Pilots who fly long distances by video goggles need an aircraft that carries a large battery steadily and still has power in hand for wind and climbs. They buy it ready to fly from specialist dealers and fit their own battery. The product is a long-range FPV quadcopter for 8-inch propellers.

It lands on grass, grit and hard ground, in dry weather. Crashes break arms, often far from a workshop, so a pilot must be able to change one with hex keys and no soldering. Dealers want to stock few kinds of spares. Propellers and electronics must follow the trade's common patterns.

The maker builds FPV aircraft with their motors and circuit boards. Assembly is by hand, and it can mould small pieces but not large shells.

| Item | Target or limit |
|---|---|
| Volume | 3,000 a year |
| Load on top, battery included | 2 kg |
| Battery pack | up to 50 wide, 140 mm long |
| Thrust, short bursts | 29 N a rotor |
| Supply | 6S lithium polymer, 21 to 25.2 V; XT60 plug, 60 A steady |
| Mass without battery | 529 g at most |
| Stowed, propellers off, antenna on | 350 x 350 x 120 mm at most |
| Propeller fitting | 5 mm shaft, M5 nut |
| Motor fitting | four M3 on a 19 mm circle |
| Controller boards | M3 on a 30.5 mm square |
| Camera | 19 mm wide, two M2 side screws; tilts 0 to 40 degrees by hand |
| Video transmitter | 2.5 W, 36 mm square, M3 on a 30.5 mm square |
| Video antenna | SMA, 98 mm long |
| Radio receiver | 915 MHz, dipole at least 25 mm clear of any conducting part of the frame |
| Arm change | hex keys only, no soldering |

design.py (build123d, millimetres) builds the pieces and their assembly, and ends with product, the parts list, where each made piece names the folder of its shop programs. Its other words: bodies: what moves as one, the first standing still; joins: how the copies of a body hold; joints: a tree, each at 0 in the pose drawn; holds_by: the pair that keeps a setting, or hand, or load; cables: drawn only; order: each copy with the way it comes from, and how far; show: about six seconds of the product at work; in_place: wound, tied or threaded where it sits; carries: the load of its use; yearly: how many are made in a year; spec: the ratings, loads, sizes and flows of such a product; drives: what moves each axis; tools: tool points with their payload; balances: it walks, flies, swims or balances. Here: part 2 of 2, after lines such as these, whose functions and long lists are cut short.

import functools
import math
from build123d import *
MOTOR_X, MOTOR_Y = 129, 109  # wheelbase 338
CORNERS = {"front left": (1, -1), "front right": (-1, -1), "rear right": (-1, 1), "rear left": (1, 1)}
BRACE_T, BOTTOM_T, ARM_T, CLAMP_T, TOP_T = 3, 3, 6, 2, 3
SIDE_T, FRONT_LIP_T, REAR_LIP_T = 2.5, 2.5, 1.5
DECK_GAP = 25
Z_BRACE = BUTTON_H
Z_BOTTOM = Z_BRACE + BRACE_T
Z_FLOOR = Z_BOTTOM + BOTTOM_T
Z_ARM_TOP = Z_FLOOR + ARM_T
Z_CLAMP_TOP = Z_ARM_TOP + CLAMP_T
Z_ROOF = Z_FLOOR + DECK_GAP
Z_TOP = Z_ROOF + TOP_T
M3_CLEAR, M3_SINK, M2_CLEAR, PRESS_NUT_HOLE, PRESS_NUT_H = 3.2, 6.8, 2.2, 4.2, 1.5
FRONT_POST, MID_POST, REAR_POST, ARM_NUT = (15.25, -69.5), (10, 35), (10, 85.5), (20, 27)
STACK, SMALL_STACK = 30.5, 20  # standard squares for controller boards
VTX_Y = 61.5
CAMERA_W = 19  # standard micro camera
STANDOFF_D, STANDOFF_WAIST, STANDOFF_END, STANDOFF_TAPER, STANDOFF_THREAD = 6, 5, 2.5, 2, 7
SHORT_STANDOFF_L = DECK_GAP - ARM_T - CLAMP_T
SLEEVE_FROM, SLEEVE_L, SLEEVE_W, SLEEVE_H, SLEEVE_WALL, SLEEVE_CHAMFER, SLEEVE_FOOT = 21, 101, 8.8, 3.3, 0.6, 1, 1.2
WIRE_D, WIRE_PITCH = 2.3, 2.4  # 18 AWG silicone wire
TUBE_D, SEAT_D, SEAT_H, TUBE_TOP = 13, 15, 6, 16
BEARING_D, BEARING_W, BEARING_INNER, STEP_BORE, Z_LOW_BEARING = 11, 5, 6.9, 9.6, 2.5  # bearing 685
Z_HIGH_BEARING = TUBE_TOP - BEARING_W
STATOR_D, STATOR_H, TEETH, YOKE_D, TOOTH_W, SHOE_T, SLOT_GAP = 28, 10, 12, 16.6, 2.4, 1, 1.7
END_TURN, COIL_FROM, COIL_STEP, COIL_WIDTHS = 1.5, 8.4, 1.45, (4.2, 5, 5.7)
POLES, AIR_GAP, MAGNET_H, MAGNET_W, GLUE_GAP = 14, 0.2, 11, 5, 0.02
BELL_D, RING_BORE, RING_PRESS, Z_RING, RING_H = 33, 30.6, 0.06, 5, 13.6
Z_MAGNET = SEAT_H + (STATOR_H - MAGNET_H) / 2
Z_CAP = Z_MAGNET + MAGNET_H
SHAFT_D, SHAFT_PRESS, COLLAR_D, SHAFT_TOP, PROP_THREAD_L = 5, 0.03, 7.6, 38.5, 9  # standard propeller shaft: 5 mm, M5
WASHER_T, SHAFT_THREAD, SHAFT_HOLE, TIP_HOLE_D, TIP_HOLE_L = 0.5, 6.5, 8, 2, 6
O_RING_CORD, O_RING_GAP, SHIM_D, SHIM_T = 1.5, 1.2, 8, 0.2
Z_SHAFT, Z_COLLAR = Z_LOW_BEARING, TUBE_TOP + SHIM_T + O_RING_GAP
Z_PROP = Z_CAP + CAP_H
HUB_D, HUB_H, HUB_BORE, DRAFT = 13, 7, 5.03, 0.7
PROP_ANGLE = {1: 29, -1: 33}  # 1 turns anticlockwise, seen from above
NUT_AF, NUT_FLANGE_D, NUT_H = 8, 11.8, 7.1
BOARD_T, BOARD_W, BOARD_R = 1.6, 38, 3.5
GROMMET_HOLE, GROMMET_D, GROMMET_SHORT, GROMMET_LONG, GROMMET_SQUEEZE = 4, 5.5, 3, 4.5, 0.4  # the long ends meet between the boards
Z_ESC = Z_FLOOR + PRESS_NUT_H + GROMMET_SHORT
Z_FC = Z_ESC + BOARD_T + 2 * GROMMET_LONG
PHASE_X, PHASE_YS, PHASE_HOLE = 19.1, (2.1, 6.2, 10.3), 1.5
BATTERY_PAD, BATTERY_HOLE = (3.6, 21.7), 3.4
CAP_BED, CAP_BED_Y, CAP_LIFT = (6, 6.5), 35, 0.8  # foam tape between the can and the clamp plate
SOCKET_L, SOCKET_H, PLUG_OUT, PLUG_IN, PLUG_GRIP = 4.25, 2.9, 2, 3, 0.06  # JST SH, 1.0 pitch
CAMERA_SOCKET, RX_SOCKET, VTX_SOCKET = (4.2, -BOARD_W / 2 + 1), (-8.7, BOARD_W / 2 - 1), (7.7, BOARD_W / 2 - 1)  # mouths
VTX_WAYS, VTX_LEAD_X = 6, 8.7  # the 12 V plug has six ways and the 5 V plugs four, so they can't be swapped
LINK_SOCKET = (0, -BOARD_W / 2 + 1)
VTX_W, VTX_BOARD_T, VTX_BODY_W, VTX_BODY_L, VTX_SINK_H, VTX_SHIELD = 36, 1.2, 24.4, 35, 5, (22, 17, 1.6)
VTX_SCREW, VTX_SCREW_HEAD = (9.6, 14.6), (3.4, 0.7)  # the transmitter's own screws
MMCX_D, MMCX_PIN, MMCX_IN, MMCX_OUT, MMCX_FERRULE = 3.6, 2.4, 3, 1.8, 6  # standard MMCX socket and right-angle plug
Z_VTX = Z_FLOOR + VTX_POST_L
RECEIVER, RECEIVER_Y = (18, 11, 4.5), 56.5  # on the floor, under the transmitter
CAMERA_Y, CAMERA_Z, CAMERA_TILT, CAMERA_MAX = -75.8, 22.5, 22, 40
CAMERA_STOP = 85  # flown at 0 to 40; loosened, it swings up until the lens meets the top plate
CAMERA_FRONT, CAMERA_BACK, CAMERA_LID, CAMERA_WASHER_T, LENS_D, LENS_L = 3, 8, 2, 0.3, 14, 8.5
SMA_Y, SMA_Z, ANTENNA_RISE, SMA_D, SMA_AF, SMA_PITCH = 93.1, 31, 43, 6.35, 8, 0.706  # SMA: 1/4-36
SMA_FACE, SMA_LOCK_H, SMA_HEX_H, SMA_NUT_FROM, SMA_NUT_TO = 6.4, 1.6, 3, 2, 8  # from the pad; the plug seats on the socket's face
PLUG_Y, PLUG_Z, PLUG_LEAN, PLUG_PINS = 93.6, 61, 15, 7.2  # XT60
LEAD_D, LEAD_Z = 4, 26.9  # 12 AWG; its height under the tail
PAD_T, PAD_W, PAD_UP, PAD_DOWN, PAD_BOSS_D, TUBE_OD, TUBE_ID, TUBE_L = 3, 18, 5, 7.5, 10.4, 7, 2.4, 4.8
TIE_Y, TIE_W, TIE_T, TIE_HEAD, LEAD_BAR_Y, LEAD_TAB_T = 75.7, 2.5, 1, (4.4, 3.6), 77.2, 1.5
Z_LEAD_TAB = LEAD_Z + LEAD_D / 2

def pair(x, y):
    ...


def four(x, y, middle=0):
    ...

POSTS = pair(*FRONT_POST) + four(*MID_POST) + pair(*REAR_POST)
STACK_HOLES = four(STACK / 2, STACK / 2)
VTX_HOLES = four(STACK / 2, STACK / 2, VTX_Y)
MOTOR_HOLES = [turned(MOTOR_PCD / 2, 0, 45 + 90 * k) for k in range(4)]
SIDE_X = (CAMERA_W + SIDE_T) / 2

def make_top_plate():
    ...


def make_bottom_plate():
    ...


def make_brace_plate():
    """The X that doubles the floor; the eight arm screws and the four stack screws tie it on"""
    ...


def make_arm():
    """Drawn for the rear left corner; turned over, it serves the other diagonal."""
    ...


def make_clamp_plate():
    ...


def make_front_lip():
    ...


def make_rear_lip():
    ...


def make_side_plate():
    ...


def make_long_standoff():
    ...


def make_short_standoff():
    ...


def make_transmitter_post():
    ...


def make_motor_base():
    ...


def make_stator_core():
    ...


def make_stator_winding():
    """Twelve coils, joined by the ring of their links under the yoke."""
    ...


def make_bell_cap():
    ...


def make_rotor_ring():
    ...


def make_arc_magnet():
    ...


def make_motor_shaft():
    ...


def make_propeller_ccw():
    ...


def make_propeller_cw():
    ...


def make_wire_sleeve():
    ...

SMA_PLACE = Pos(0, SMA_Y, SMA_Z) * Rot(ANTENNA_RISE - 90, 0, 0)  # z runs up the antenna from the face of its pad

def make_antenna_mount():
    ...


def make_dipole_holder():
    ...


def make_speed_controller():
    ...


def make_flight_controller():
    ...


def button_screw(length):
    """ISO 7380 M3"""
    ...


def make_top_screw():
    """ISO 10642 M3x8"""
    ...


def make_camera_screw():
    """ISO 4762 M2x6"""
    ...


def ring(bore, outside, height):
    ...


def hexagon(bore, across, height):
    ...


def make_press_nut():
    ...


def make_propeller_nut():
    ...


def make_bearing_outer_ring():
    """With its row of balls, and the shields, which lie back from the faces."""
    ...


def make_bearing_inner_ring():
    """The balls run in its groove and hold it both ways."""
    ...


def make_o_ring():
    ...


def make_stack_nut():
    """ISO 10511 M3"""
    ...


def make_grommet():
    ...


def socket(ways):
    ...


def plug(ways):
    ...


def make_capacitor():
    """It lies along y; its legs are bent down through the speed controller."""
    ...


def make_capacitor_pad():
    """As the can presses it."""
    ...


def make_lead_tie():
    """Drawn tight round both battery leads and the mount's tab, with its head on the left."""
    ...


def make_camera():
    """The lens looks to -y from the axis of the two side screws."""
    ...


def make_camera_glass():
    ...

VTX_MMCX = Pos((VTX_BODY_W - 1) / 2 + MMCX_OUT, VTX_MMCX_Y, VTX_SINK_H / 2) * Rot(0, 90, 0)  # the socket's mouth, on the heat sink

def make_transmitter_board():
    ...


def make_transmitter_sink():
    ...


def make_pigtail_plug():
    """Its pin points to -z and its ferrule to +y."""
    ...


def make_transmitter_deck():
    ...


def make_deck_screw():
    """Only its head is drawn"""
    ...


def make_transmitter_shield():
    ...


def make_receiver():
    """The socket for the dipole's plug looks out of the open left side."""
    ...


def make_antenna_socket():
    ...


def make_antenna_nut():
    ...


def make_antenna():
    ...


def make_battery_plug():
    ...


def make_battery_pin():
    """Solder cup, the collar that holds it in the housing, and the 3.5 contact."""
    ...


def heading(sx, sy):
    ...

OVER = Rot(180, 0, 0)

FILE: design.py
MOTORS = [Pos(sx * MOTOR_X, sy * MOTOR_Y, Z_ARM_TOP) * Rot(0, 0, heading(sx, sy)) for sx, sy in CORNERS.values()]
HANDS = [sx * sy for sx, sy in CORNERS.values()]
BELLS = [Pos(motor.position) * Rot(0, 0, 218) for motor in MOTORS]
PROPS = [Pos(motor.position) * Pos(0, 0, Z_PROP) * Rot(0, 0, PROP_ANGLE[hand]) for motor, hand in zip(MOTORS, HANDS)]
CAMERA_PLACE = Pos(0, CAMERA_Y, CAMERA_Z) * Rot(-CAMERA_TILT, 0, 0)
CAMERA_PIVOTS = [CAMERA_PLACE * Pos(side * (CAMERA_W / 2 + SIDE_T), 0, 0) * Rot(0, side * 90, 0) for side in (1, -1)]
PLUG_PLACE = Pos(0, PLUG_Y, PLUG_Z) * Rot(-PLUG_LEAN, 0, 0)
VTX_PLACE = Pos(0, VTX_Y, Z_VTX)
LINK_PLACES = [Pos(*LINK_SOCKET, z) * Rot(0, 180, 0) for z in (Z_ESC, Z_FC)]
UNIT_PLACES = [Pos(*CAMERA_SOCKET, Z_FC + BOARD_T), *[Pos(*mouth, Z_FC + BOARD_T) * Rot(0, 0, 180) for mouth in (RX_SOCKET, VTX_SOCKET)]]
PIGTAIL_PLACE = VTX_PLACE * Pos(0, 0, VTX_BOARD_T) * VTX_MMCX


def at(places, z):
    return [Pos(x, y, z) for x, y in places]


if __name__ == "__main__":
    arm, clamp_plate, side_plate, sleeve = make_arm(), make_clamp_plate(), make_side_plate(), make_wire_sleeve()
    long_standoff, short_standoff, post = make_long_standoff(), make_short_standoff(), make_transmitter_post()
    base, core, winding, cap = make_motor_base(), make_stator_core(), make_stator_winding(), make_bell_cap()
    rotor_ring, magnet, shaft, o_ring = make_rotor_ring(), make_arc_magnet(), make_motor_shaft(), make_o_ring()
    outer, inner, washer = make_bearing_outer_ring(), make_bearing_inner_ring(), ring(M3_CLEAR, 7, WASHER_T)
    shim, deck_screw = ring(SHAFT_D + 0.05, SHIM_D, SHIM_T), make_deck_screw()
    propeller = {1: make_propeller_ccw(), -1: make_propeller_cw()}
    screw = {length: button_screw(length) for length in (5, 6, 10, 16, 20, 30)}
    top_screw, camera_screw, press_nut, propeller_nut = make_top_screw(), make_camera_screw(), make_press_nut(), make_propeller_nut()
    stack_nut, grommet, battery_pin, camera_washer = make_stack_nut(), make_grommet(), make_battery_pin(), ring(M2_CLEAR, 5, CAMERA_WASHER_T)
    socket_8, plug_8, socket_4, plug_4 = socket(8), plug(8), socket(4), plug(4)
    assembly = Compound(children=[
        Pos(0, 0, Z_BOTTOM) * make_bottom_plate(),  # Bottom plate-1
        Pos(0, 0, Z_BRACE) * make_brace_plate(),  # Brace plate-1
        Pos(0, 0, Z_ROOF) * make_top_plate(),  # Top plate-1
        Pos(0, 0, Z_BOTTOM - FRONT_LIP_T) * make_front_lip(),  # Front lip-1
        Pos(0, 0, Z_BOTTOM - REAR_LIP_T) * make_rear_lip(),  # Rear lip-1
        *[motor * (Pos(0, 0, -ARM_T) if hand > 0 else OVER) * arm for motor, hand in zip(MOTORS, HANDS)],  # Arm
        *[Pos(0, 0, Z_ARM_TOP) * Rot(0, 0, turn) * clamp_plate for turn in (180, 0)],  # Clamp plate
        *[Pos(x - SIDE_T / 2, 0, Z_FLOOR) * Plane.YZ.location * side_plate for x in (SIDE_X, -SIDE_X)],  # Side plate
        *[place * long_standoff for place in at(pair(*FRONT_POST) + pair(*REAR_POST), Z_FLOOR)],  # Long standoff
        *[place * short_standoff for place in at(four(*MID_POST), Z_CLAMP_TOP)],  # Short standoff
        *[place * post for place in at(VTX_HOLES, Z_FLOOR)],  # Transmitter post
        *[place * press_nut for place in at(four(*ARM_NUT), Z_CLAMP_TOP) + at(STACK_HOLES, Z_FLOOR)],  # Press nut
        *[place * OVER * screw[16] for place in at(four(*ARM_NUT), Z_BRACE)],  # Outer arm screw
        *[place * OVER * screw[20] for place in at(four(*MID_POST), Z_BRACE)],  # Inner arm screw
        *[place * OVER * screw[30] for place in at(STACK_HOLES, Z_BRACE)],  # Stack screw
        *[place * OVER * screw[10] for place in at(pair(*FRONT_POST), Z_BOTTOM - FRONT_LIP_T) + at(pair(*REAR_POST), Z_BOTTOM - REAR_LIP_T)],  # Lip screw
        *[place * OVER * screw[6] for place in at(VTX_HOLES, Z_BOTTOM)],  # Post screw
        *[place * screw[5] for place in at(VTX_HOLES, Z_VTX + VTX_BOARD_T)],  # Transmitter screw
        *[place * top_screw for place in at(POSTS, Z_TOP - 0.04)],  # Top screw
        *[motor * Pos(-SLEEVE_FROM - SLEEVE_L, 0, 0) * sleeve for motor in MOTORS],  # Wire sleeve
        *[motor * base for motor in MOTORS],  # Motor base
        *[motor * place * OVER * screw[10] for motor in MOTORS for place in at(MOTOR_HOLES, -ARM_T)],  # Motor screw
        *[motor * Pos(0, 0, SEAT_H) * core for motor in MOTORS],  # Stator core
        *[motor * Pos(0, 0, SEAT_H) * winding for motor in MOTORS],  # Stator winding
        *[motor * Pos(0, 0, z) * outer for motor in MOTORS for z in (Z_LOW_BEARING, Z_HIGH_BEARING)],  # Bearing outer ring
        *[motor * Pos(0, 0, z) * inner for motor in MOTORS for z in (Z_LOW_BEARING, Z_HIGH_BEARING)],  # Bearing inner ring
        *[bell * shaft for bell in BELLS],  # Motor shaft
        *[bell * Pos(0, 0, Z_CAP) * cap for bell in BELLS],  # Bell cap
        *[bell * Pos(0, 0, Z_RING) * rotor_ring for bell in BELLS],  # Rotor ring
        *[bell * Pos(0, 0, Z_MAGNET) * Rot(0, 0, k * 360 / POLES) * magnet for bell in BELLS for k in range(POLES)],  # Arc magnet
        *[bell * Pos(0, 0, Z_COLLAR - O_RING_GAP / 2) * o_ring for bell in BELLS],  # Shaft O-ring
        *[bell * Pos(0, 0, TUBE_TOP) * shim for bell in BELLS],  # Shaft shim
        *[bell * Pos(0, 0, Z_SHAFT - WASHER_T) * washer for bell in BELLS],  # Shaft washer
        *[bell * Pos(0, 0, Z_SHAFT - WASHER_T) * OVER * screw[6] for bell in BELLS],  # Shaft screw
        *[place * propeller[hand] for place, hand in zip(PROPS, HANDS) if hand < 0],  # Propeller CW
        *[place * propeller[hand] for place, hand in zip(PROPS, HANDS) if hand > 0],  # Propeller CCW
        *[place * Pos(0, 0, HUB_H) * propeller_nut for place in PROPS],  # Propeller nut
        Pos(0, 0, Z_ESC) * make_speed_controller(),  # Speed controller-1
        Pos(0, 0, Z_FC) * make_flight_controller(),  # Flight controller-1
        *[place * grommet for place in at(STACK_HOLES, Z_ESC) + [p * OVER for p in at(STACK_HOLES, Z_FC + BOARD_T)]],  # Grommet
        *[place * stack_nut for place in at(STACK_HOLES, Z_FC + BOARD_T + GROMMET_SHORT - GROMMET_SQUEEZE)],  # Stack nut
        *[place * socket_8 for place in LINK_PLACES],  # Link socket
        *[place * plug_8 for place in LINK_PLACES],  # Link plug
        *[place * socket_4 for place in UNIT_PLACES[:2]],  # Harness socket
        *[place * plug_4 for place in UNIT_PLACES[:2]],  # Harness plug
        UNIT_PLACES[2] * socket(VTX_WAYS),  # Transmitter socket-1
        UNIT_PLACES[2] * plug(VTX_WAYS),  # Transmitter plug-1
        Pos(0, 0, Z_ESC) * make_capacitor(),  # Capacitor-1
        Pos(0, CAP_BED_Y, Z_CLAMP_TOP) * make_capacitor_pad(),  # Capacitor pad-1
        CAMERA_PLACE * make_camera(),  # Camera-1
        CAMERA_PLACE * make_camera_glass(),  # Camera glass-1
        *[place * camera_washer for place in CAMERA_PIVOTS],  # Camera washer
        *[place * Pos(0, 0, CAMERA_WASHER_T) * camera_screw for place in CAMERA_PIVOTS],  # Camera screw
        Pos(0, RECEIVER_Y, Z_FLOOR) * make_receiver(),  # Receiver-1
        VTX_PLACE * make_transmitter_board(),  # Transmitter board-1
        VTX_PLACE * Pos(0, 0, VTX_BOARD_T) * make_transmitter_sink(),  # Transmitter heat sink-1
        VTX_PLACE * Pos(0, 0, VTX_BOARD_T + VTX_SINK_H) * make_transmitter_deck(),  # Transmitter deck-1
        VTX_PLACE * Pos(0, -2, 2 * VTX_BOARD_T + VTX_SINK_H) * make_transmitter_shield(),  # Transmitter shield-1
        *[VTX_PLACE * place * deck_screw for place in at(four(*VTX_SCREW), 2 * VTX_BOARD_T + VTX_SINK_H)],  # Deck screw
        PIGTAIL_PLACE * make_pigtail_plug(),  # Pigtail plug-1
        make_dipole_holder(),  # Dipole holder-1
        make_antenna_mount(),  # Antenna mount-1
        Pos(0, TIE_Y, Z_LEAD_TAB) * make_lead_tie(),  # Lead tie-1
        SMA_PLACE * make_antenna_socket(),  # Antenna socket-1
        SMA_PLACE * hexagon(SMA_D, SMA_AF, SMA_LOCK_H),  # Socket nut-1
        SMA_PLACE * make_antenna_nut(),  # Antenna nut-1
        SMA_PLACE * make_antenna(),  # Antenna-1
        PLUG_PLACE * make_battery_plug(),  # Battery plug-1
        *[PLUG_PLACE * place * battery_pin for place in at(pair(PLUG_PINS / 2, 0), 0)],  # Battery pin
    ])


# ---------------------------------------------------------------- product
def copies(name, *numbers):
    return [f"{name}-{n}" for n in numbers]


def every(name, count):
    return copies(name, *range(1, count + 1))


def thread(d, pitch, start, end, male=False):
    return {"male": male, "d": d, "pitch": pitch, "from": list(start), "to": list(end)}


def put(names, way=(0, 0, 1), travel=40):
    return {"put": [names] if isinstance(names, str) else names, "from": list(way), "travel": travel}


def cable(d, finish, points):
    """Points are (place, direction) on the frame, or (body, place, direction)."""
    return {"d": d, "finish": finish, "through": [[p[0] if len(p) == 3 else "frame", list(p[-2]), list(Vector(p[-1]).normalized())] for p in points]}


def along(place, point, way):
    """A point and a direction, given in the coordinates of a placed piece."""
    start = (place * Pos(point)).position
    return tuple(start), tuple((place * Pos(Vector(point) + Vector(way))).position - start)


def motor_lead(sx, sy, k):
    """From the winding under the sleeve, over the clamp plate and inside the stack post to pad k."""
    across, high = (1 - k) * WIRE_PITCH, Z_CLAMP_TOP + 1.5
    inside, turn, lift = 8.9 - across, STACK / 2, 1.3 * (k == 2)  # the outer lead lies over the press nut
    wide, long = PHASE_X - 0.6 - inside, turn - PHASE_YS[k]
    motor = MOTORS[list(CORNERS).index("rear left")]
    points = [along(motor, (-11.5, across, SEAT_H - END_TURN - 0.8), (-1, 0, -0.45)),
              along(motor, (-SLEEVE_FROM + 1, across, WIRE_D / 2 + 0.1), (-1, 0, 0)),
              along(motor, (-SLEEVE_FROM - SLEEVE_L, across, WIRE_D / 2 + 0.1), (-1, 0, 0)),
              along(motor, (-SLEEVE_FROM - SLEEVE_L - 9, across - 0.3, high + lift / 2 - Z_ARM_TOP), (-1, -0.07, 0.04)),
              ((15.2 - 0.78 * across, 30.8 + 0.62 * across, high + lift), (-0.66, -0.75, 0)),
              ((inside, turn, high - 0.4), (0.02, -1, -0.1)),
              ((inside + 0.29 * wide, turn - 0.71 * long, high - 1), (wide, -long, -1.4)),
              ((inside + wide, PHASE_YS[k], Z_ESC + BOARD_T + 1.5), (1, 0, -0.1))]
    return cable(WIRE_D, "black rubber", [((sx * p[0], sy * p[1], p[2]), (sx * d[0], sy * d[1], d[2])) for p, d in points])


def battery_lead(side, finish):
    """Up from its pad, over the capacitor, through the tie and round the mount's bar."""
    x, y, close = side * BATTERY_PAD[0], BATTERY_PAD[1], side * LEAD_D / 2
    return cable(LEAD_D, finish, [((x, y, Z_ESC + BOARD_T), (0, 0, 1)), ((x, y, 19), (0, 0, 1)), ((side * 4.6, y + 3.3, 27.1), (0, 1, 1)),
                                  ((side * 4.2, y + 11.5, 30.5), (-side * 0.1, 1, 0)), ((close - 2.5, 55, 28.8), (0, 1, -0.12)),
                                  ((close, TIE_Y - 2, LEAD_Z), (0, 1, 0)), ((close, TIE_Y + 2, LEAD_Z), (0, 1, 0)), ((close, 81.9, 28.8), (0, 1, 1)),
                                  ((close, 83.8, 32.9), (0, 0.25, 1)), ((side * 2.3, 85.4, 38), (0, 0.3, 1)),
                                  along(PLUG_PLACE, (side * PLUG_PINS / 2, 0, 0), (0, 0, 1)), along(PLUG_PLACE, (side * PLUG_PINS / 2, 0, 6), (0, 0, 1))])


def pigtail():
    """From the SMA socket over the transmitter's rear left corner to the angled plug."""
    return cable(1.4, "black rubber", [along(SMA_PLACE, (0, 0, -PAD_T - 5), (0, 0, -1)), ((2.6, 82, 23.6), (0.7, -0.7, 0.1)), ((8.5, 78.6, 24.6), (1, -0.6, 0)),
                                       ((15, 70, 22.2), (0.2, -1, -0.35)), along(PIGTAIL_PLACE, (0, MMCX_D / 2 + MMCX_FERRULE, MMCX_D / 2), (0, -1, 0))])


def wire_end(place, k, ways, out=True):
    """Where wire k leaves a plug, or enters it."""
    return along(place, (k - (ways - 1) / 2, -PLUG_OUT, SOCKET_H / 2), (0, -1 if out else 1, 0))


def link_wire(k, finish):
    first, last = wire_end(LINK_PLACES[0], k, 8), wire_end(LINK_PLACES[1], k, 8, False)
    return cable(0.8, finish, [first, ((first[0][0], first[0][1] - 5, (first[0][2] + last[0][2]) / 2), (0, 0, 1)), last])


def camera_wire(k, finish):
    """It hangs in a slack loop behind the camera, which takes it up as it tilts to its stop"""
    x = k - 1.5
    return cable(0.8, finish, [wire_end(UNIT_PLACES[0], k, 4), ((x + 3, -39, 28), (-0.05, -1, 0)), ((x + 2, -45, 19), (0, 0, -1)), ((x + 1, -52, 9), (-0.1, -1, 0)),
                               ("camera", *along(CAMERA_PLACE, (x, CAMERA_BACK, 0), (0, -1, 0)))])


def past_capacitor(side, k):
    """Four wires pass between capacitor and standoff, one above another."""
    return [((side * (7.9 + 0.7 * k), 27, 24 - 0.9 * k), (-side * 0.2, 1, -0.3)), ((side * 6.4, MID_POST[1], 23.2 - 1.1 * k), (0, 1, -0.2))]


def receiver_wire(k, finish):
    x = -6.4 - 0.9 * (3 - k)
    return cable(0.8, finish, [wire_end(UNIT_PLACES[1], k, 4), *past_capacitor(-1, k), ((x, 42.3, Z_VTX), (0, 0.25, -1)),
                               ((x + 1, RECEIVER_Y - RECEIVER[1] / 2, Z_FLOOR + RECEIVER[2] / 2), (0, 1, 0))])


def transmitter_wire(k, finish):
    return cable(0.8, finish, [wire_end(UNIT_PLACES[2], k, VTX_WAYS), *past_capacitor(1, 3 - k),
                               ((VTX_LEAD_X - 1.5 + k, VTX_Y - VTX_W / 2, Z_VTX + VTX_BOARD_T + SOCKET_H / 2), (0.1, 1, -0.3))])


THRUST, RATED_AMPS = 29, 21.5  # newtons a rotor at full throttle; amperes in a winding, steadily
RATED_DUTY = 0.6  # at that current the propeller turns at 13,000 rpm and the motor takes 12.6 V of an empty pack's 21
# The plates are ordered and routed as PLATE_STOCK (55 GPa, 500 MPa): at full thrust they bear 100 MPa at most, and an arm bends 1.3 and rings at 80 Hz.
PLATE_STOCK, PLATE_GRADE = "3K carbon-epoxy laminate, 0/90 twill", "phenolic laminate"
GREY_ANODISED, BLACK_ANODISED = "#77787c paint", "#1c1c1e paint"
SMA_WAY = list(along(SMA_PLACE, (0, 0, 0), (0, 0, 1))[1])
PLUG_WAY = list(along(PLUG_PLACE, (0, 0, 0), (0, 0, 1))[1])
PROPELLERS = ["Propeller CW-1", "Propeller CCW-1", "Propeller CW-2", "Propeller CCW-2"]
TRANSMITTER = ["Transmitter board-1", "Transmitter heat sink-1", "Transmitter deck-1", "Transmitter shield-1", *every("Deck screw", 4)]
FC_SOCKETS = [*every("Harness socket", 2), "Transmitter socket-1"]
VTX_NAME = "5.8 GHz video transmitter 2.5 W, 7 to 36 V, 30.5 mm pattern"
STATOR_NAME = "wound motor stator 2810, 12 slots, 1280 rpm/V, 24 V 49 A peak"
CAMERA_NAME = "micro FPV camera 19 mm, 1200 TVL, 160 deg lens, 5 V 0.2 A"
ANTENNA_NAME = "5.8 GHz circular antenna with SMA plug, 98 long"
XT60_NAME = "XT60H battery plug with sheath, 60 A"
BELOW = (0, 0, -1)
COLOURS = ["black rubber", "red rubber", "yellow rubber", "green rubber", "white rubber", "white rubber", "blue rubber", "orange rubber"]


def magnets(n):
    return copies("Arc magnet", *range((n - 1) * POLES + 1, n * POLES + 1))


def rotor(n):
    return [f"{name}-{n}" for name in ("Motor shaft", "Bell cap", "Rotor ring", "Shaft O-ring", "Shaft shim", "Shaft washer", "Shaft screw", "Propeller nut")] + [
        PROPELLERS[n - 1], *copies("Bearing inner ring", 2 * n - 1, 2 * n), *magnets(n)]


def motor_joins(n):
    # Stator and magnets are bonded, and the ring is pressed on with retaining compound. The sleeve sits on adhesive tape and the screws in medium thread lock, which a key undoes
    # The outer rings also get retaining compound; the inner rings slide on the journal, and are clamped by the shaft's washer and the O-ring's preload
    locked = [(f"Shaft screw-{n}", f"Motor shaft-{n}"), (f"Outer arm screw-{n}", f"Press nut-{n}"), (f"Inner arm screw-{n}", f"Short standoff-{n}"),
              *[(name, f"Motor base-{n}") for name in copies("Motor screw", *range(4 * n - 3, 4 * n + 1))]]
    return [[f"Stator core-{n}", f"Motor base-{n}", "glue"], [f"Motor shaft-{n}", f"Bell cap-{n}", "press"], [f"Rotor ring-{n}", f"Bell cap-{n}", "press"],
            *[[f"Bearing outer ring-{k}", f"Motor base-{n}", "press"] for k in (2 * n - 1, 2 * n)],
            *[[name, f"Rotor ring-{n}", "glue"] for name in magnets(n)], [f"Wire sleeve-{n}", f"Arm-{n}", "glue"],
            *[[screw, nut, "glue"] for screw, nut in locked]]


def motor_steps(n):
    # Each finished bell is spun and trimmed with epoxy putty under its cap to 0.08 g mm (G6.3 at 20,000 rpm); the few milligrams aren't drawn
    low, high = ([f"Bearing outer ring-{k}", f"Bearing inner ring-{k}"] for k in (2 * n - 1, 2 * n))
    return [{"group": f"bell {n}", "steps": [{"put": [f"Bell cap-{n}"]}, put(f"Motor shaft-{n}", BELOW), put(f"Rotor ring-{n}", BELOW), put(magnets(n), BELOW),
                                             put(f"Shaft O-ring-{n}", BELOW), put(f"Shaft shim-{n}", BELOW)]},
            {"group": f"motor {n}", "steps": [{"put": [f"Motor base-{n}"]}, put(low, BELOW), put(high), put([f"Stator core-{n}", f"Stator winding-{n}"]),
                                              put(f"@bell {n}"), put(f"Shaft washer-{n}", BELOW), put(f"Shaft screw-{n}", BELOW)]},
            put(f"@motor {n}"), put(copies("Motor screw", *range(4 * n - 3, 4 * n + 1)), BELOW)]


def carbon(folder, finish="#2e2f32 plastic"):
    return {"folder": folder, "material": PLATE_GRADE, "stock": PLATE_STOCK, "finish": finish}


def standoff_threads(length):
    return [thread(3, 0.5, (0, 0, 0), (0, 0, STANDOFF_THREAD)), thread(3, 0.5, (0, 0, length), (0, 0, length - STANDOFF_THREAD))]


product = {
    "name": "Long-range FPV quadcopter, 8 inch",
    "yearly": 3000,
    "pieces": {
        "Bottom plate": carbon("bottom_plate"),
        "Brace plate": carbon("brace_plate"),
        "Top plate": carbon("top_plate", "#4e4f53 plastic"),
        "Front lip": carbon("front_lip"),
        "Rear lip": carbon("rear_lip"),
        "Arm": carbon("arm"),
        "Clamp plate": carbon("clamp_plate"),
        "Side plate": carbon("side_plate"),
        "Long standoff": {"folder": "long_standoff", "material": "aluminium 6061-T6", "finish": GREY_ANODISED, "threads": standoff_threads(DECK_GAP)},
        "Short standoff": {"folder": "short_standoff", "material": "aluminium 6061-T6", "finish": GREY_ANODISED, "threads": standoff_threads(SHORT_STANDOFF_L)},
        "Transmitter post": {"folder": "transmitter_post", "material": "aluminium 6061-T6", "finish": BLACK_ANODISED},
        "Wire sleeve": {"folder": "wire_sleeve", "material": "PVC", "finish": "#3a3a3c plastic"},
        "Motor base": {"folder": "motor_base", "material": "aluminium 7075-T6", "finish": BLACK_ANODISED},
        "Bell cap": {"folder": "bell_cap", "material": "aluminium 7075-T6", "finish": BLACK_ANODISED},
        "Rotor ring": {"folder": "rotor_ring", "material": "mild steel S235", "finish": "#1d1d1f paint"},
        "Motor shaft": {"folder": "motor_shaft", "material": "stainless steel 420", "finish": "stainless steel"},
        "Propeller CW": {"folder": "propeller_cw", "material": "PA6-GF30", "finish": "#585656 plastic"},
        "Propeller CCW": {"folder": "propeller_ccw", "material": "PA6-GF30", "finish": "#585656 plastic"},
        "Antenna mount": {"folder": "antenna_mount", "material": "TPU", "finish": "#2a2a2c plastic"},
        "Dipole holder": {"folder": "dipole_holder", "material": "TPU", "finish": "#2a2a2c plastic"},
        "Speed controller": {"folder": "speed_controller", "material": "FR4", "finish": "black plastic"},
        "Flight controller": {"folder": "flight_controller", "material": "FR4", "finish": "black plastic"},
        "Press nut": {"bought": "CLINCH M3", "finish": "blackened steel"},  # its knurled shank, which bites 0.2, is drawn plain
        "Outer arm screw": {"bought": "ISO7380 M3x16", "finish": "blackened steel"},
        "Inner arm screw": {"bought": "ISO7380 M3x20", "finish": "blackened steel"},
        "Stack screw": {"bought": "ISO7380 M3x30", "finish": "blackened steel"},
        "Lip screw": {"bought": "ISO7380 M3x10", "finish": "blackened steel"},
        "Motor screw": {"bought": "ISO7380 M3x10", "finish": "blackened steel"},
        "Post screw": {"bought": "ISO7380 M3x6", "finish": "blackened steel"},
        "Shaft screw": {"bought": "ISO7380 M3x6", "finish": "blackened steel"},
        "Transmitter screw": {"bought": "ISO7380 M3x5", "finish": "stainless steel"},
        "Top screw": {"bought": "ISO10642 M3x8", "finish": "stainless steel"},
        "Camera screw": {"bought": "ISO4762 M2x6", "finish": "blackened steel"},
        "Camera washer": {"bought": "ISO7089 M2", "finish": "blackened steel"},
        "Stack nut": {"bought": "ISO10511 M3", "finish": "blackened steel"},
        "Shaft washer": {"bought": "ISO7089 M3"},
        "Shaft O-ring": {"bought": "ORING 5x1.5"},
        "Shaft shim": {"bought": "shim ring 5 x 8 x 0.2", "material": "stainless steel 304", "finish": "stainless steel", "grams": 0.05},
        "Bearing outer ring": {"bought": "BEARING 685", "grams": 1.4},  # with balls and shields, drawn solid
        "Bearing inner ring": {"bought": "BEARING 685", "grams": 0.55},
        "Propeller nut": {"bought": "flange nut with nylon insert, DIN 6926 M5", "material": "steel", "finish": "blackened steel", "grams": 1.8,
                          "threads": [thread(5, 0.8, (0, 0, 0), (0, 0, NUT_H))]},
        "Stator core": {"bought": STATOR_NAME, "material": "electrical steel M270-35A", "finish": "#2c332f paint", "grams": 20.5},
        "Stator winding": {"bought": STATOR_NAME, "material": "copper", "finish": "copper", "grams": 8.5},
        "Arc magnet": {"bought": "arc magnet N52H 11 x 5 x 1.1", "material": "NdFeB", "finish": "nickel", "grams": 0.45},
        "Grommet": {"bought": "silicone damping grommet M3 for 4 mm holes", "material": "silicone", "finish": "#333335 rubber", "grams": 0.15},
        "Link socket": {"bought": "JST SH socket, 8 ways", "material": "PA6", "finish": "white plastic", "grams": 0.15},
        "Link plug": {"bought": "JST SH plug, 8 ways", "material": "PA6", "finish": "white plastic", "grams": 0.1},
        "Harness socket": {"bought": "JST SH socket, 4 ways", "material": "PA6", "finish": "white plastic", "grams": 0.1},
        "Harness plug": {"bought": "JST SH plug, 4 ways", "material": "PA6", "finish": "white plastic", "grams": 0.05},
        "Transmitter socket": {"bought": "JST SH socket, 6 ways", "material": "PA6", "finish": "white plastic", "grams": 0.12},
        "Transmitter plug": {"bought": "JST SH plug, 6 ways", "material": "PA6", "finish": "white plastic", "grams": 0.08},
        "Capacitor": {"bought": "low-ESR electrolytic capacitor 680 uF 35 V, 10 x 16", "material": "aluminium", "finish": "black plastic", "grams": 2.2},
        "Capacitor pad": {"bought": "double-sided foam tape 1.6 mm, 6 x 6.5", "material": "foam", "finish": "#2a2a2c rubber", "grams": 0.03},
        "Lead tie": {"bought": "cable tie 2.5 x 100", "material": "PA6", "finish": "black plastic", "grams": 0.15},
        "Camera": {"bought": CAMERA_NAME, "material": "ABS", "finish": "#1f1f21 plastic", "grams": 5.7,
                   "threads": [thread(2, 0.4, (s * CAMERA_W / 2, 0, 0), (s * (CAMERA_W / 2 - 3.5), 0, 0)) for s in (1, -1)]},
        "Camera glass": {"bought": CAMERA_NAME, "material": "glass", "finish": "#15161c plastic", "grams": 0.2},
        "Receiver": {"bought": "ELRS 915 MHz receiver in a sleeve, MMCX socket, 5 V 0.1 A", "material": "FR4", "finish": "black plastic", "grams": 1.5},
        "Transmitter board": {"bought": VTX_NAME, "material": "FR4", "finish": "#3c382a plastic", "grams": 4},
        "Transmitter heat sink": {"bought": VTX_NAME, "material": "aluminium", "finish": BLACK_ANODISED, "grams": 9},
        "Transmitter deck": {"bought": VTX_NAME, "material": "FR4", "finish": "#3c382a plastic", "grams": 3},
        "Transmitter shield": {"bought": VTX_NAME, "material": "brass", "finish": "brass", "grams": 2},
        "Deck screw": {"bought": VTX_NAME, "material": "steel", "finish": "stainless steel", "grams": 0.05},
        "Pigtail plug": {"bought": "right-angle MMCX plug of a 60 mm pigtail", "material": "brass", "finish": "brass", "grams": 0.5},
        "Antenna socket": {"bought": "SMA bulkhead socket of a 60 mm pigtail", "material": "brass", "finish": "brass", "grams": 2.5,
                           "threads": [thread(SMA_D, SMA_PITCH, (0, 0, SMA_FACE), (0, 0, -PAD_T), True)]},
        "Socket nut": {"bought": "SMA bulkhead nut 1/4-36", "material": "brass", "finish": "brass", "grams": 0.3,
                       "threads": [thread(SMA_D, SMA_PITCH, (0, 0, 0), (0, 0, SMA_LOCK_H))]},
        "Antenna nut": {"bought": ANTENNA_NAME, "material": "brass", "finish": "brass", "grams": 1.5,
                        "threads": [thread(SMA_D, SMA_PITCH, (0, 0, SMA_NUT_FROM), (0, 0, SMA_FACE))]},
        "Antenna": {"bought": ANTENNA_NAME, "material": "PC", "finish": "#222224 plastic", "grams": 5},
        "Battery plug": {"bought": XT60_NAME, "material": "PA6", "finish": "#555558 plastic", "grams": 2.2},
        "Battery pin": {"bought": XT60_NAME, "material": "brass", "finish": "brass", "grams": 1.2},
    },
    "bodies": {"frame": ["Bottom plate-1"], **{f"{name} rotor": rotor(n) for n, name in enumerate(CORNERS, 1)},
               "camera": ["Camera-1", "Camera glass-1", *every("Camera screw", 2), *every("Camera washer", 2)]},
    "joins": [*[join for n in range(1, 5) for join in motor_joins(n)],
              *[[f"Press nut-{n}", f"Clamp plate-{(n + 1) // 2}", "press"] for n in range(1, 5)],
              *[[f"Press nut-{n}", "Bottom plate-1", "press"] for n in range(5, 9)],
              ["Capacitor-1", "Speed controller-1", "solder"], ["Link socket-1", "Speed controller-1", "solder"], ["Link socket-2", "Flight controller-1", "solder"],
              *[[name, "Flight controller-1", "solder"] for name in FC_SOCKETS],
              # the plugs hold by their friction catches and pull out by hand
              *[[f"Link plug-{n}", f"Link socket-{n}", "press"] for n in (1, 2)],
              *[[f"Harness plug-{n}", f"Harness socket-{n}", "press"] for n in (1, 2)], ["Transmitter plug-1", "Transmitter socket-1", "press"],
              ["Pigtail plug-1", "Transmitter heat sink-1", "press"],
              *[[name, "Bottom plate-1", "press"] for name in every("Side plate", 2)],
              ["Capacitor pad-1", "Clamp plate-2", "glue"], ["Capacitor pad-1", "Capacitor-1", "glue"], ["Lead tie-1", "Antenna mount-1", "tie"],
              *[[name, "Camera-1", "glue"] for name in every("Camera screw", 2)],  # a locking patch on the thread, which a key undoes
              ["Camera glass-1", "Camera-1", "glue"],
              ["Receiver-1", "Bottom plate-1", "glue"]],  # foam tape

    "joints": [*[{"name": name, "type": "hinge", "on": "frame", "moves": f"{name} rotor", "at": list(motor.position + Vector(0, 0, SEAT_H + STATOR_H / 2)), "axis": [0, 0, hand]}
                 for name, motor, hand in zip(CORNERS, MOTORS, HANDS)],
               {"name": "camera tilt", "type": "hinge", "on": "frame", "moves": "camera", "at": [0, CAMERA_Y, CAMERA_Z], "axis": [-1, 0, 0],
                "range": [-CAMERA_TILT, CAMERA_STOP - CAMERA_TILT], "holds_by": ["Camera-1", "Side plate-1"]}],
    # 1280 rpm/V is 7.5 mN m an ampere: 0.16 N m at RATED_AMPS (13,000 rpm), 0.37 N m at 49 A (20,000 rpm)
    "drives": [{"joint": name, "by": [f"Stator core-{n}", f"Rotor ring-{n}"], "rated": 0.16, "peak": 0.37, "speed": 120000, "brake": False}
               for n, name in enumerate(CORNERS, 1)],
    "tools": [{"on": "Top plate-1", "at": [0, 0, Z_TOP], "payload_kg": 2}],  # the battery rides here; it is sold without
    "balances": True,
    # Battery rail: 6S pack, 21 to 25.2 V, XT60 and two 12 AWG leads to the speed controller, which has the capacitor and a 26 V suppressor.
    #   Steadily the bridges chop 4 x RATED_AMPS at RATED_DUTY, so the 60 A plug passes 52 A; full throttle, 197 A, is for five seconds.
    #   Each motor: one three-phase bridge of the speed controller, three 18 AWG leads; 49 A peak. No brakes or encoders: back-EMF gives the position.
    #   Link, eight wires: ground, battery, current reading, a spare and four throttle signals between the two boards; 0.65 A of the plug's 1 A.
    # 10 V and 3.3 V rails: 60 V converters on the speed controller, 0.3 A each: gate drivers and motor processors.
    # 5 V rail: 65 V converter on the flight controller, 1 A: camera (0.2 A) and receiver (0.1 A), four wires each; 3.3 V from it for processor and sensors.
    # 12 V rail: second such converter, 1 A: video transmitter (0.85 A), four wires in a six-way plug; coaxial pigtail to the antenna.
    # Stop: disarming or loss of the radio link ends the throttle signals and the bridges switch off; pulling the XT60 isolates.
    #   There is no fuse: the flight controller reads the pack's voltage and current and warns in the video.
    # Like battery and straps, the 915 MHz dipole is fitted before flight: it snaps into the holder, and its own lead plugs into the receiver's side
    "cables": [*[motor_lead(sx, sy, k) for sx, sy in CORNERS.values() for k in range(3)],
               battery_lead(1, "#d0281e rubber"), battery_lead(-1, "black rubber"),
               *[link_wire(k, finish) for k, finish in enumerate(COLOURS)],
               *[wire(k, finish) for wire in (camera_wire, receiver_wire, transmitter_wire) for k, finish in enumerate(COLOURS[:4])],
               pigtail()],
    "order": [
        {"put": ["Bottom plate-1"]}, put(copies("Press nut", 5, 6, 7, 8)), put("Brace plate-1", BELOW), put(every("Stack screw", 4), BELOW),
        *[put(name) for name in every("Arm", 4)],
        *[step for n in (1, 2) for step in ({"group": f"clamp {n}", "steps": [{"put": [f"Clamp plate-{n}"]}, put(copies("Press nut", 2 * n - 1, 2 * n))]}, put(f"@clamp {n}"))],
        put(every("Outer arm screw", 4), BELOW), put(every("Inner arm screw", 4), BELOW), put(every("Short standoff", 4)),
        put(["Front lip-1", "Rear lip-1"], BELOW), put(every("Lip screw", 4), BELOW), put(every("Long standoff", 4)),
        put(every("Post screw", 4), BELOW), put(every("Transmitter post", 4)),
        *[step for n in range(1, 5) for step in motor_steps(n)], put(every("Wire sleeve", 4)),
        {"group": "speed controller", "steps": [{"put": ["Speed controller-1"]}, put("Link socket-1", BELOW), put("Capacitor-1"), put(copies("Grommet", 1, 2, 3, 4)),
                                                put("Link plug-1", (0, -1, 0), 10)]},
        put("Capacitor pad-1"), put("@speed controller"),
        {"group": "flight controller", "steps": [{"put": ["Flight controller-1"]}, put("Link socket-2", BELOW), put(FC_SOCKETS),
                                                 put(copies("Grommet", 5, 6, 7, 8))]},
        put("@flight controller"), put(every("Stack nut", 4)), put("Link plug-2", (0, -1, 0), 4),
        put("Receiver-1"), put(["Harness plug-2", "Transmitter plug-1"], (0, 1, 0), 5), put(TRANSMITTER), put(every("Transmitter screw", 4)), put("Dipole holder-1"),
        {"group": "antenna mount", "steps": [{"put": ["Antenna mount-1"]}, put("Antenna socket-1", [-v for v in SMA_WAY], 20),
                                             put("Socket nut-1", SMA_WAY, 20)]}, put("@antenna mount"),
        put("Pigtail plug-1", (1, 0, 0), 10), {"put": ["Lead tie-1"], "in_place": "tied"},
        {"group": "camera cage", "steps": [{"put": ["Camera-1", "Camera glass-1"]}, *[put(f"{name}-{n}", (side, 0, 0), 10) for n, side in ((1, 1), (2, -1))
                                                                                      for name in ("Side plate", "Camera washer", "Camera screw")]]}, put("@camera cage"),
        put("Harness plug-1", (0, -1, 0), 5), put("Top plate-1"), put(every("Top screw", 8)),
        put(["Antenna nut-1", "Antenna-1"], SMA_WAY, 20), put(["Battery plug-1", *every("Battery pin", 2)], PLUG_WAY, 20),
        put(PROPELLERS), put(every("Propeller nut", 4)),
    ],
    "show": [{"move": {"camera tilt": -CAMERA_TILT}, "seconds": 0.8}, {"move": {"camera tilt": CAMERA_MAX - CAMERA_TILT}, "seconds": 1},
             {"move": {"camera tilt": 0, **{name: 360 for name in CORNERS}}, "seconds": 1.2},
             {"move": {name: 3600 for name in CORNERS}, "seconds": 3, "steady": True}],
    "carries": [{"on": ["Top plate-1"], "newtons": 20}],
    "spec": {"grams": 529, "volts": 25.2, "loads": [{"on": name, "newtons": THRUST, "way": [0, 0, 1]} for name in copies("Motor base", 2, 3)]},  # left and right are alike
}
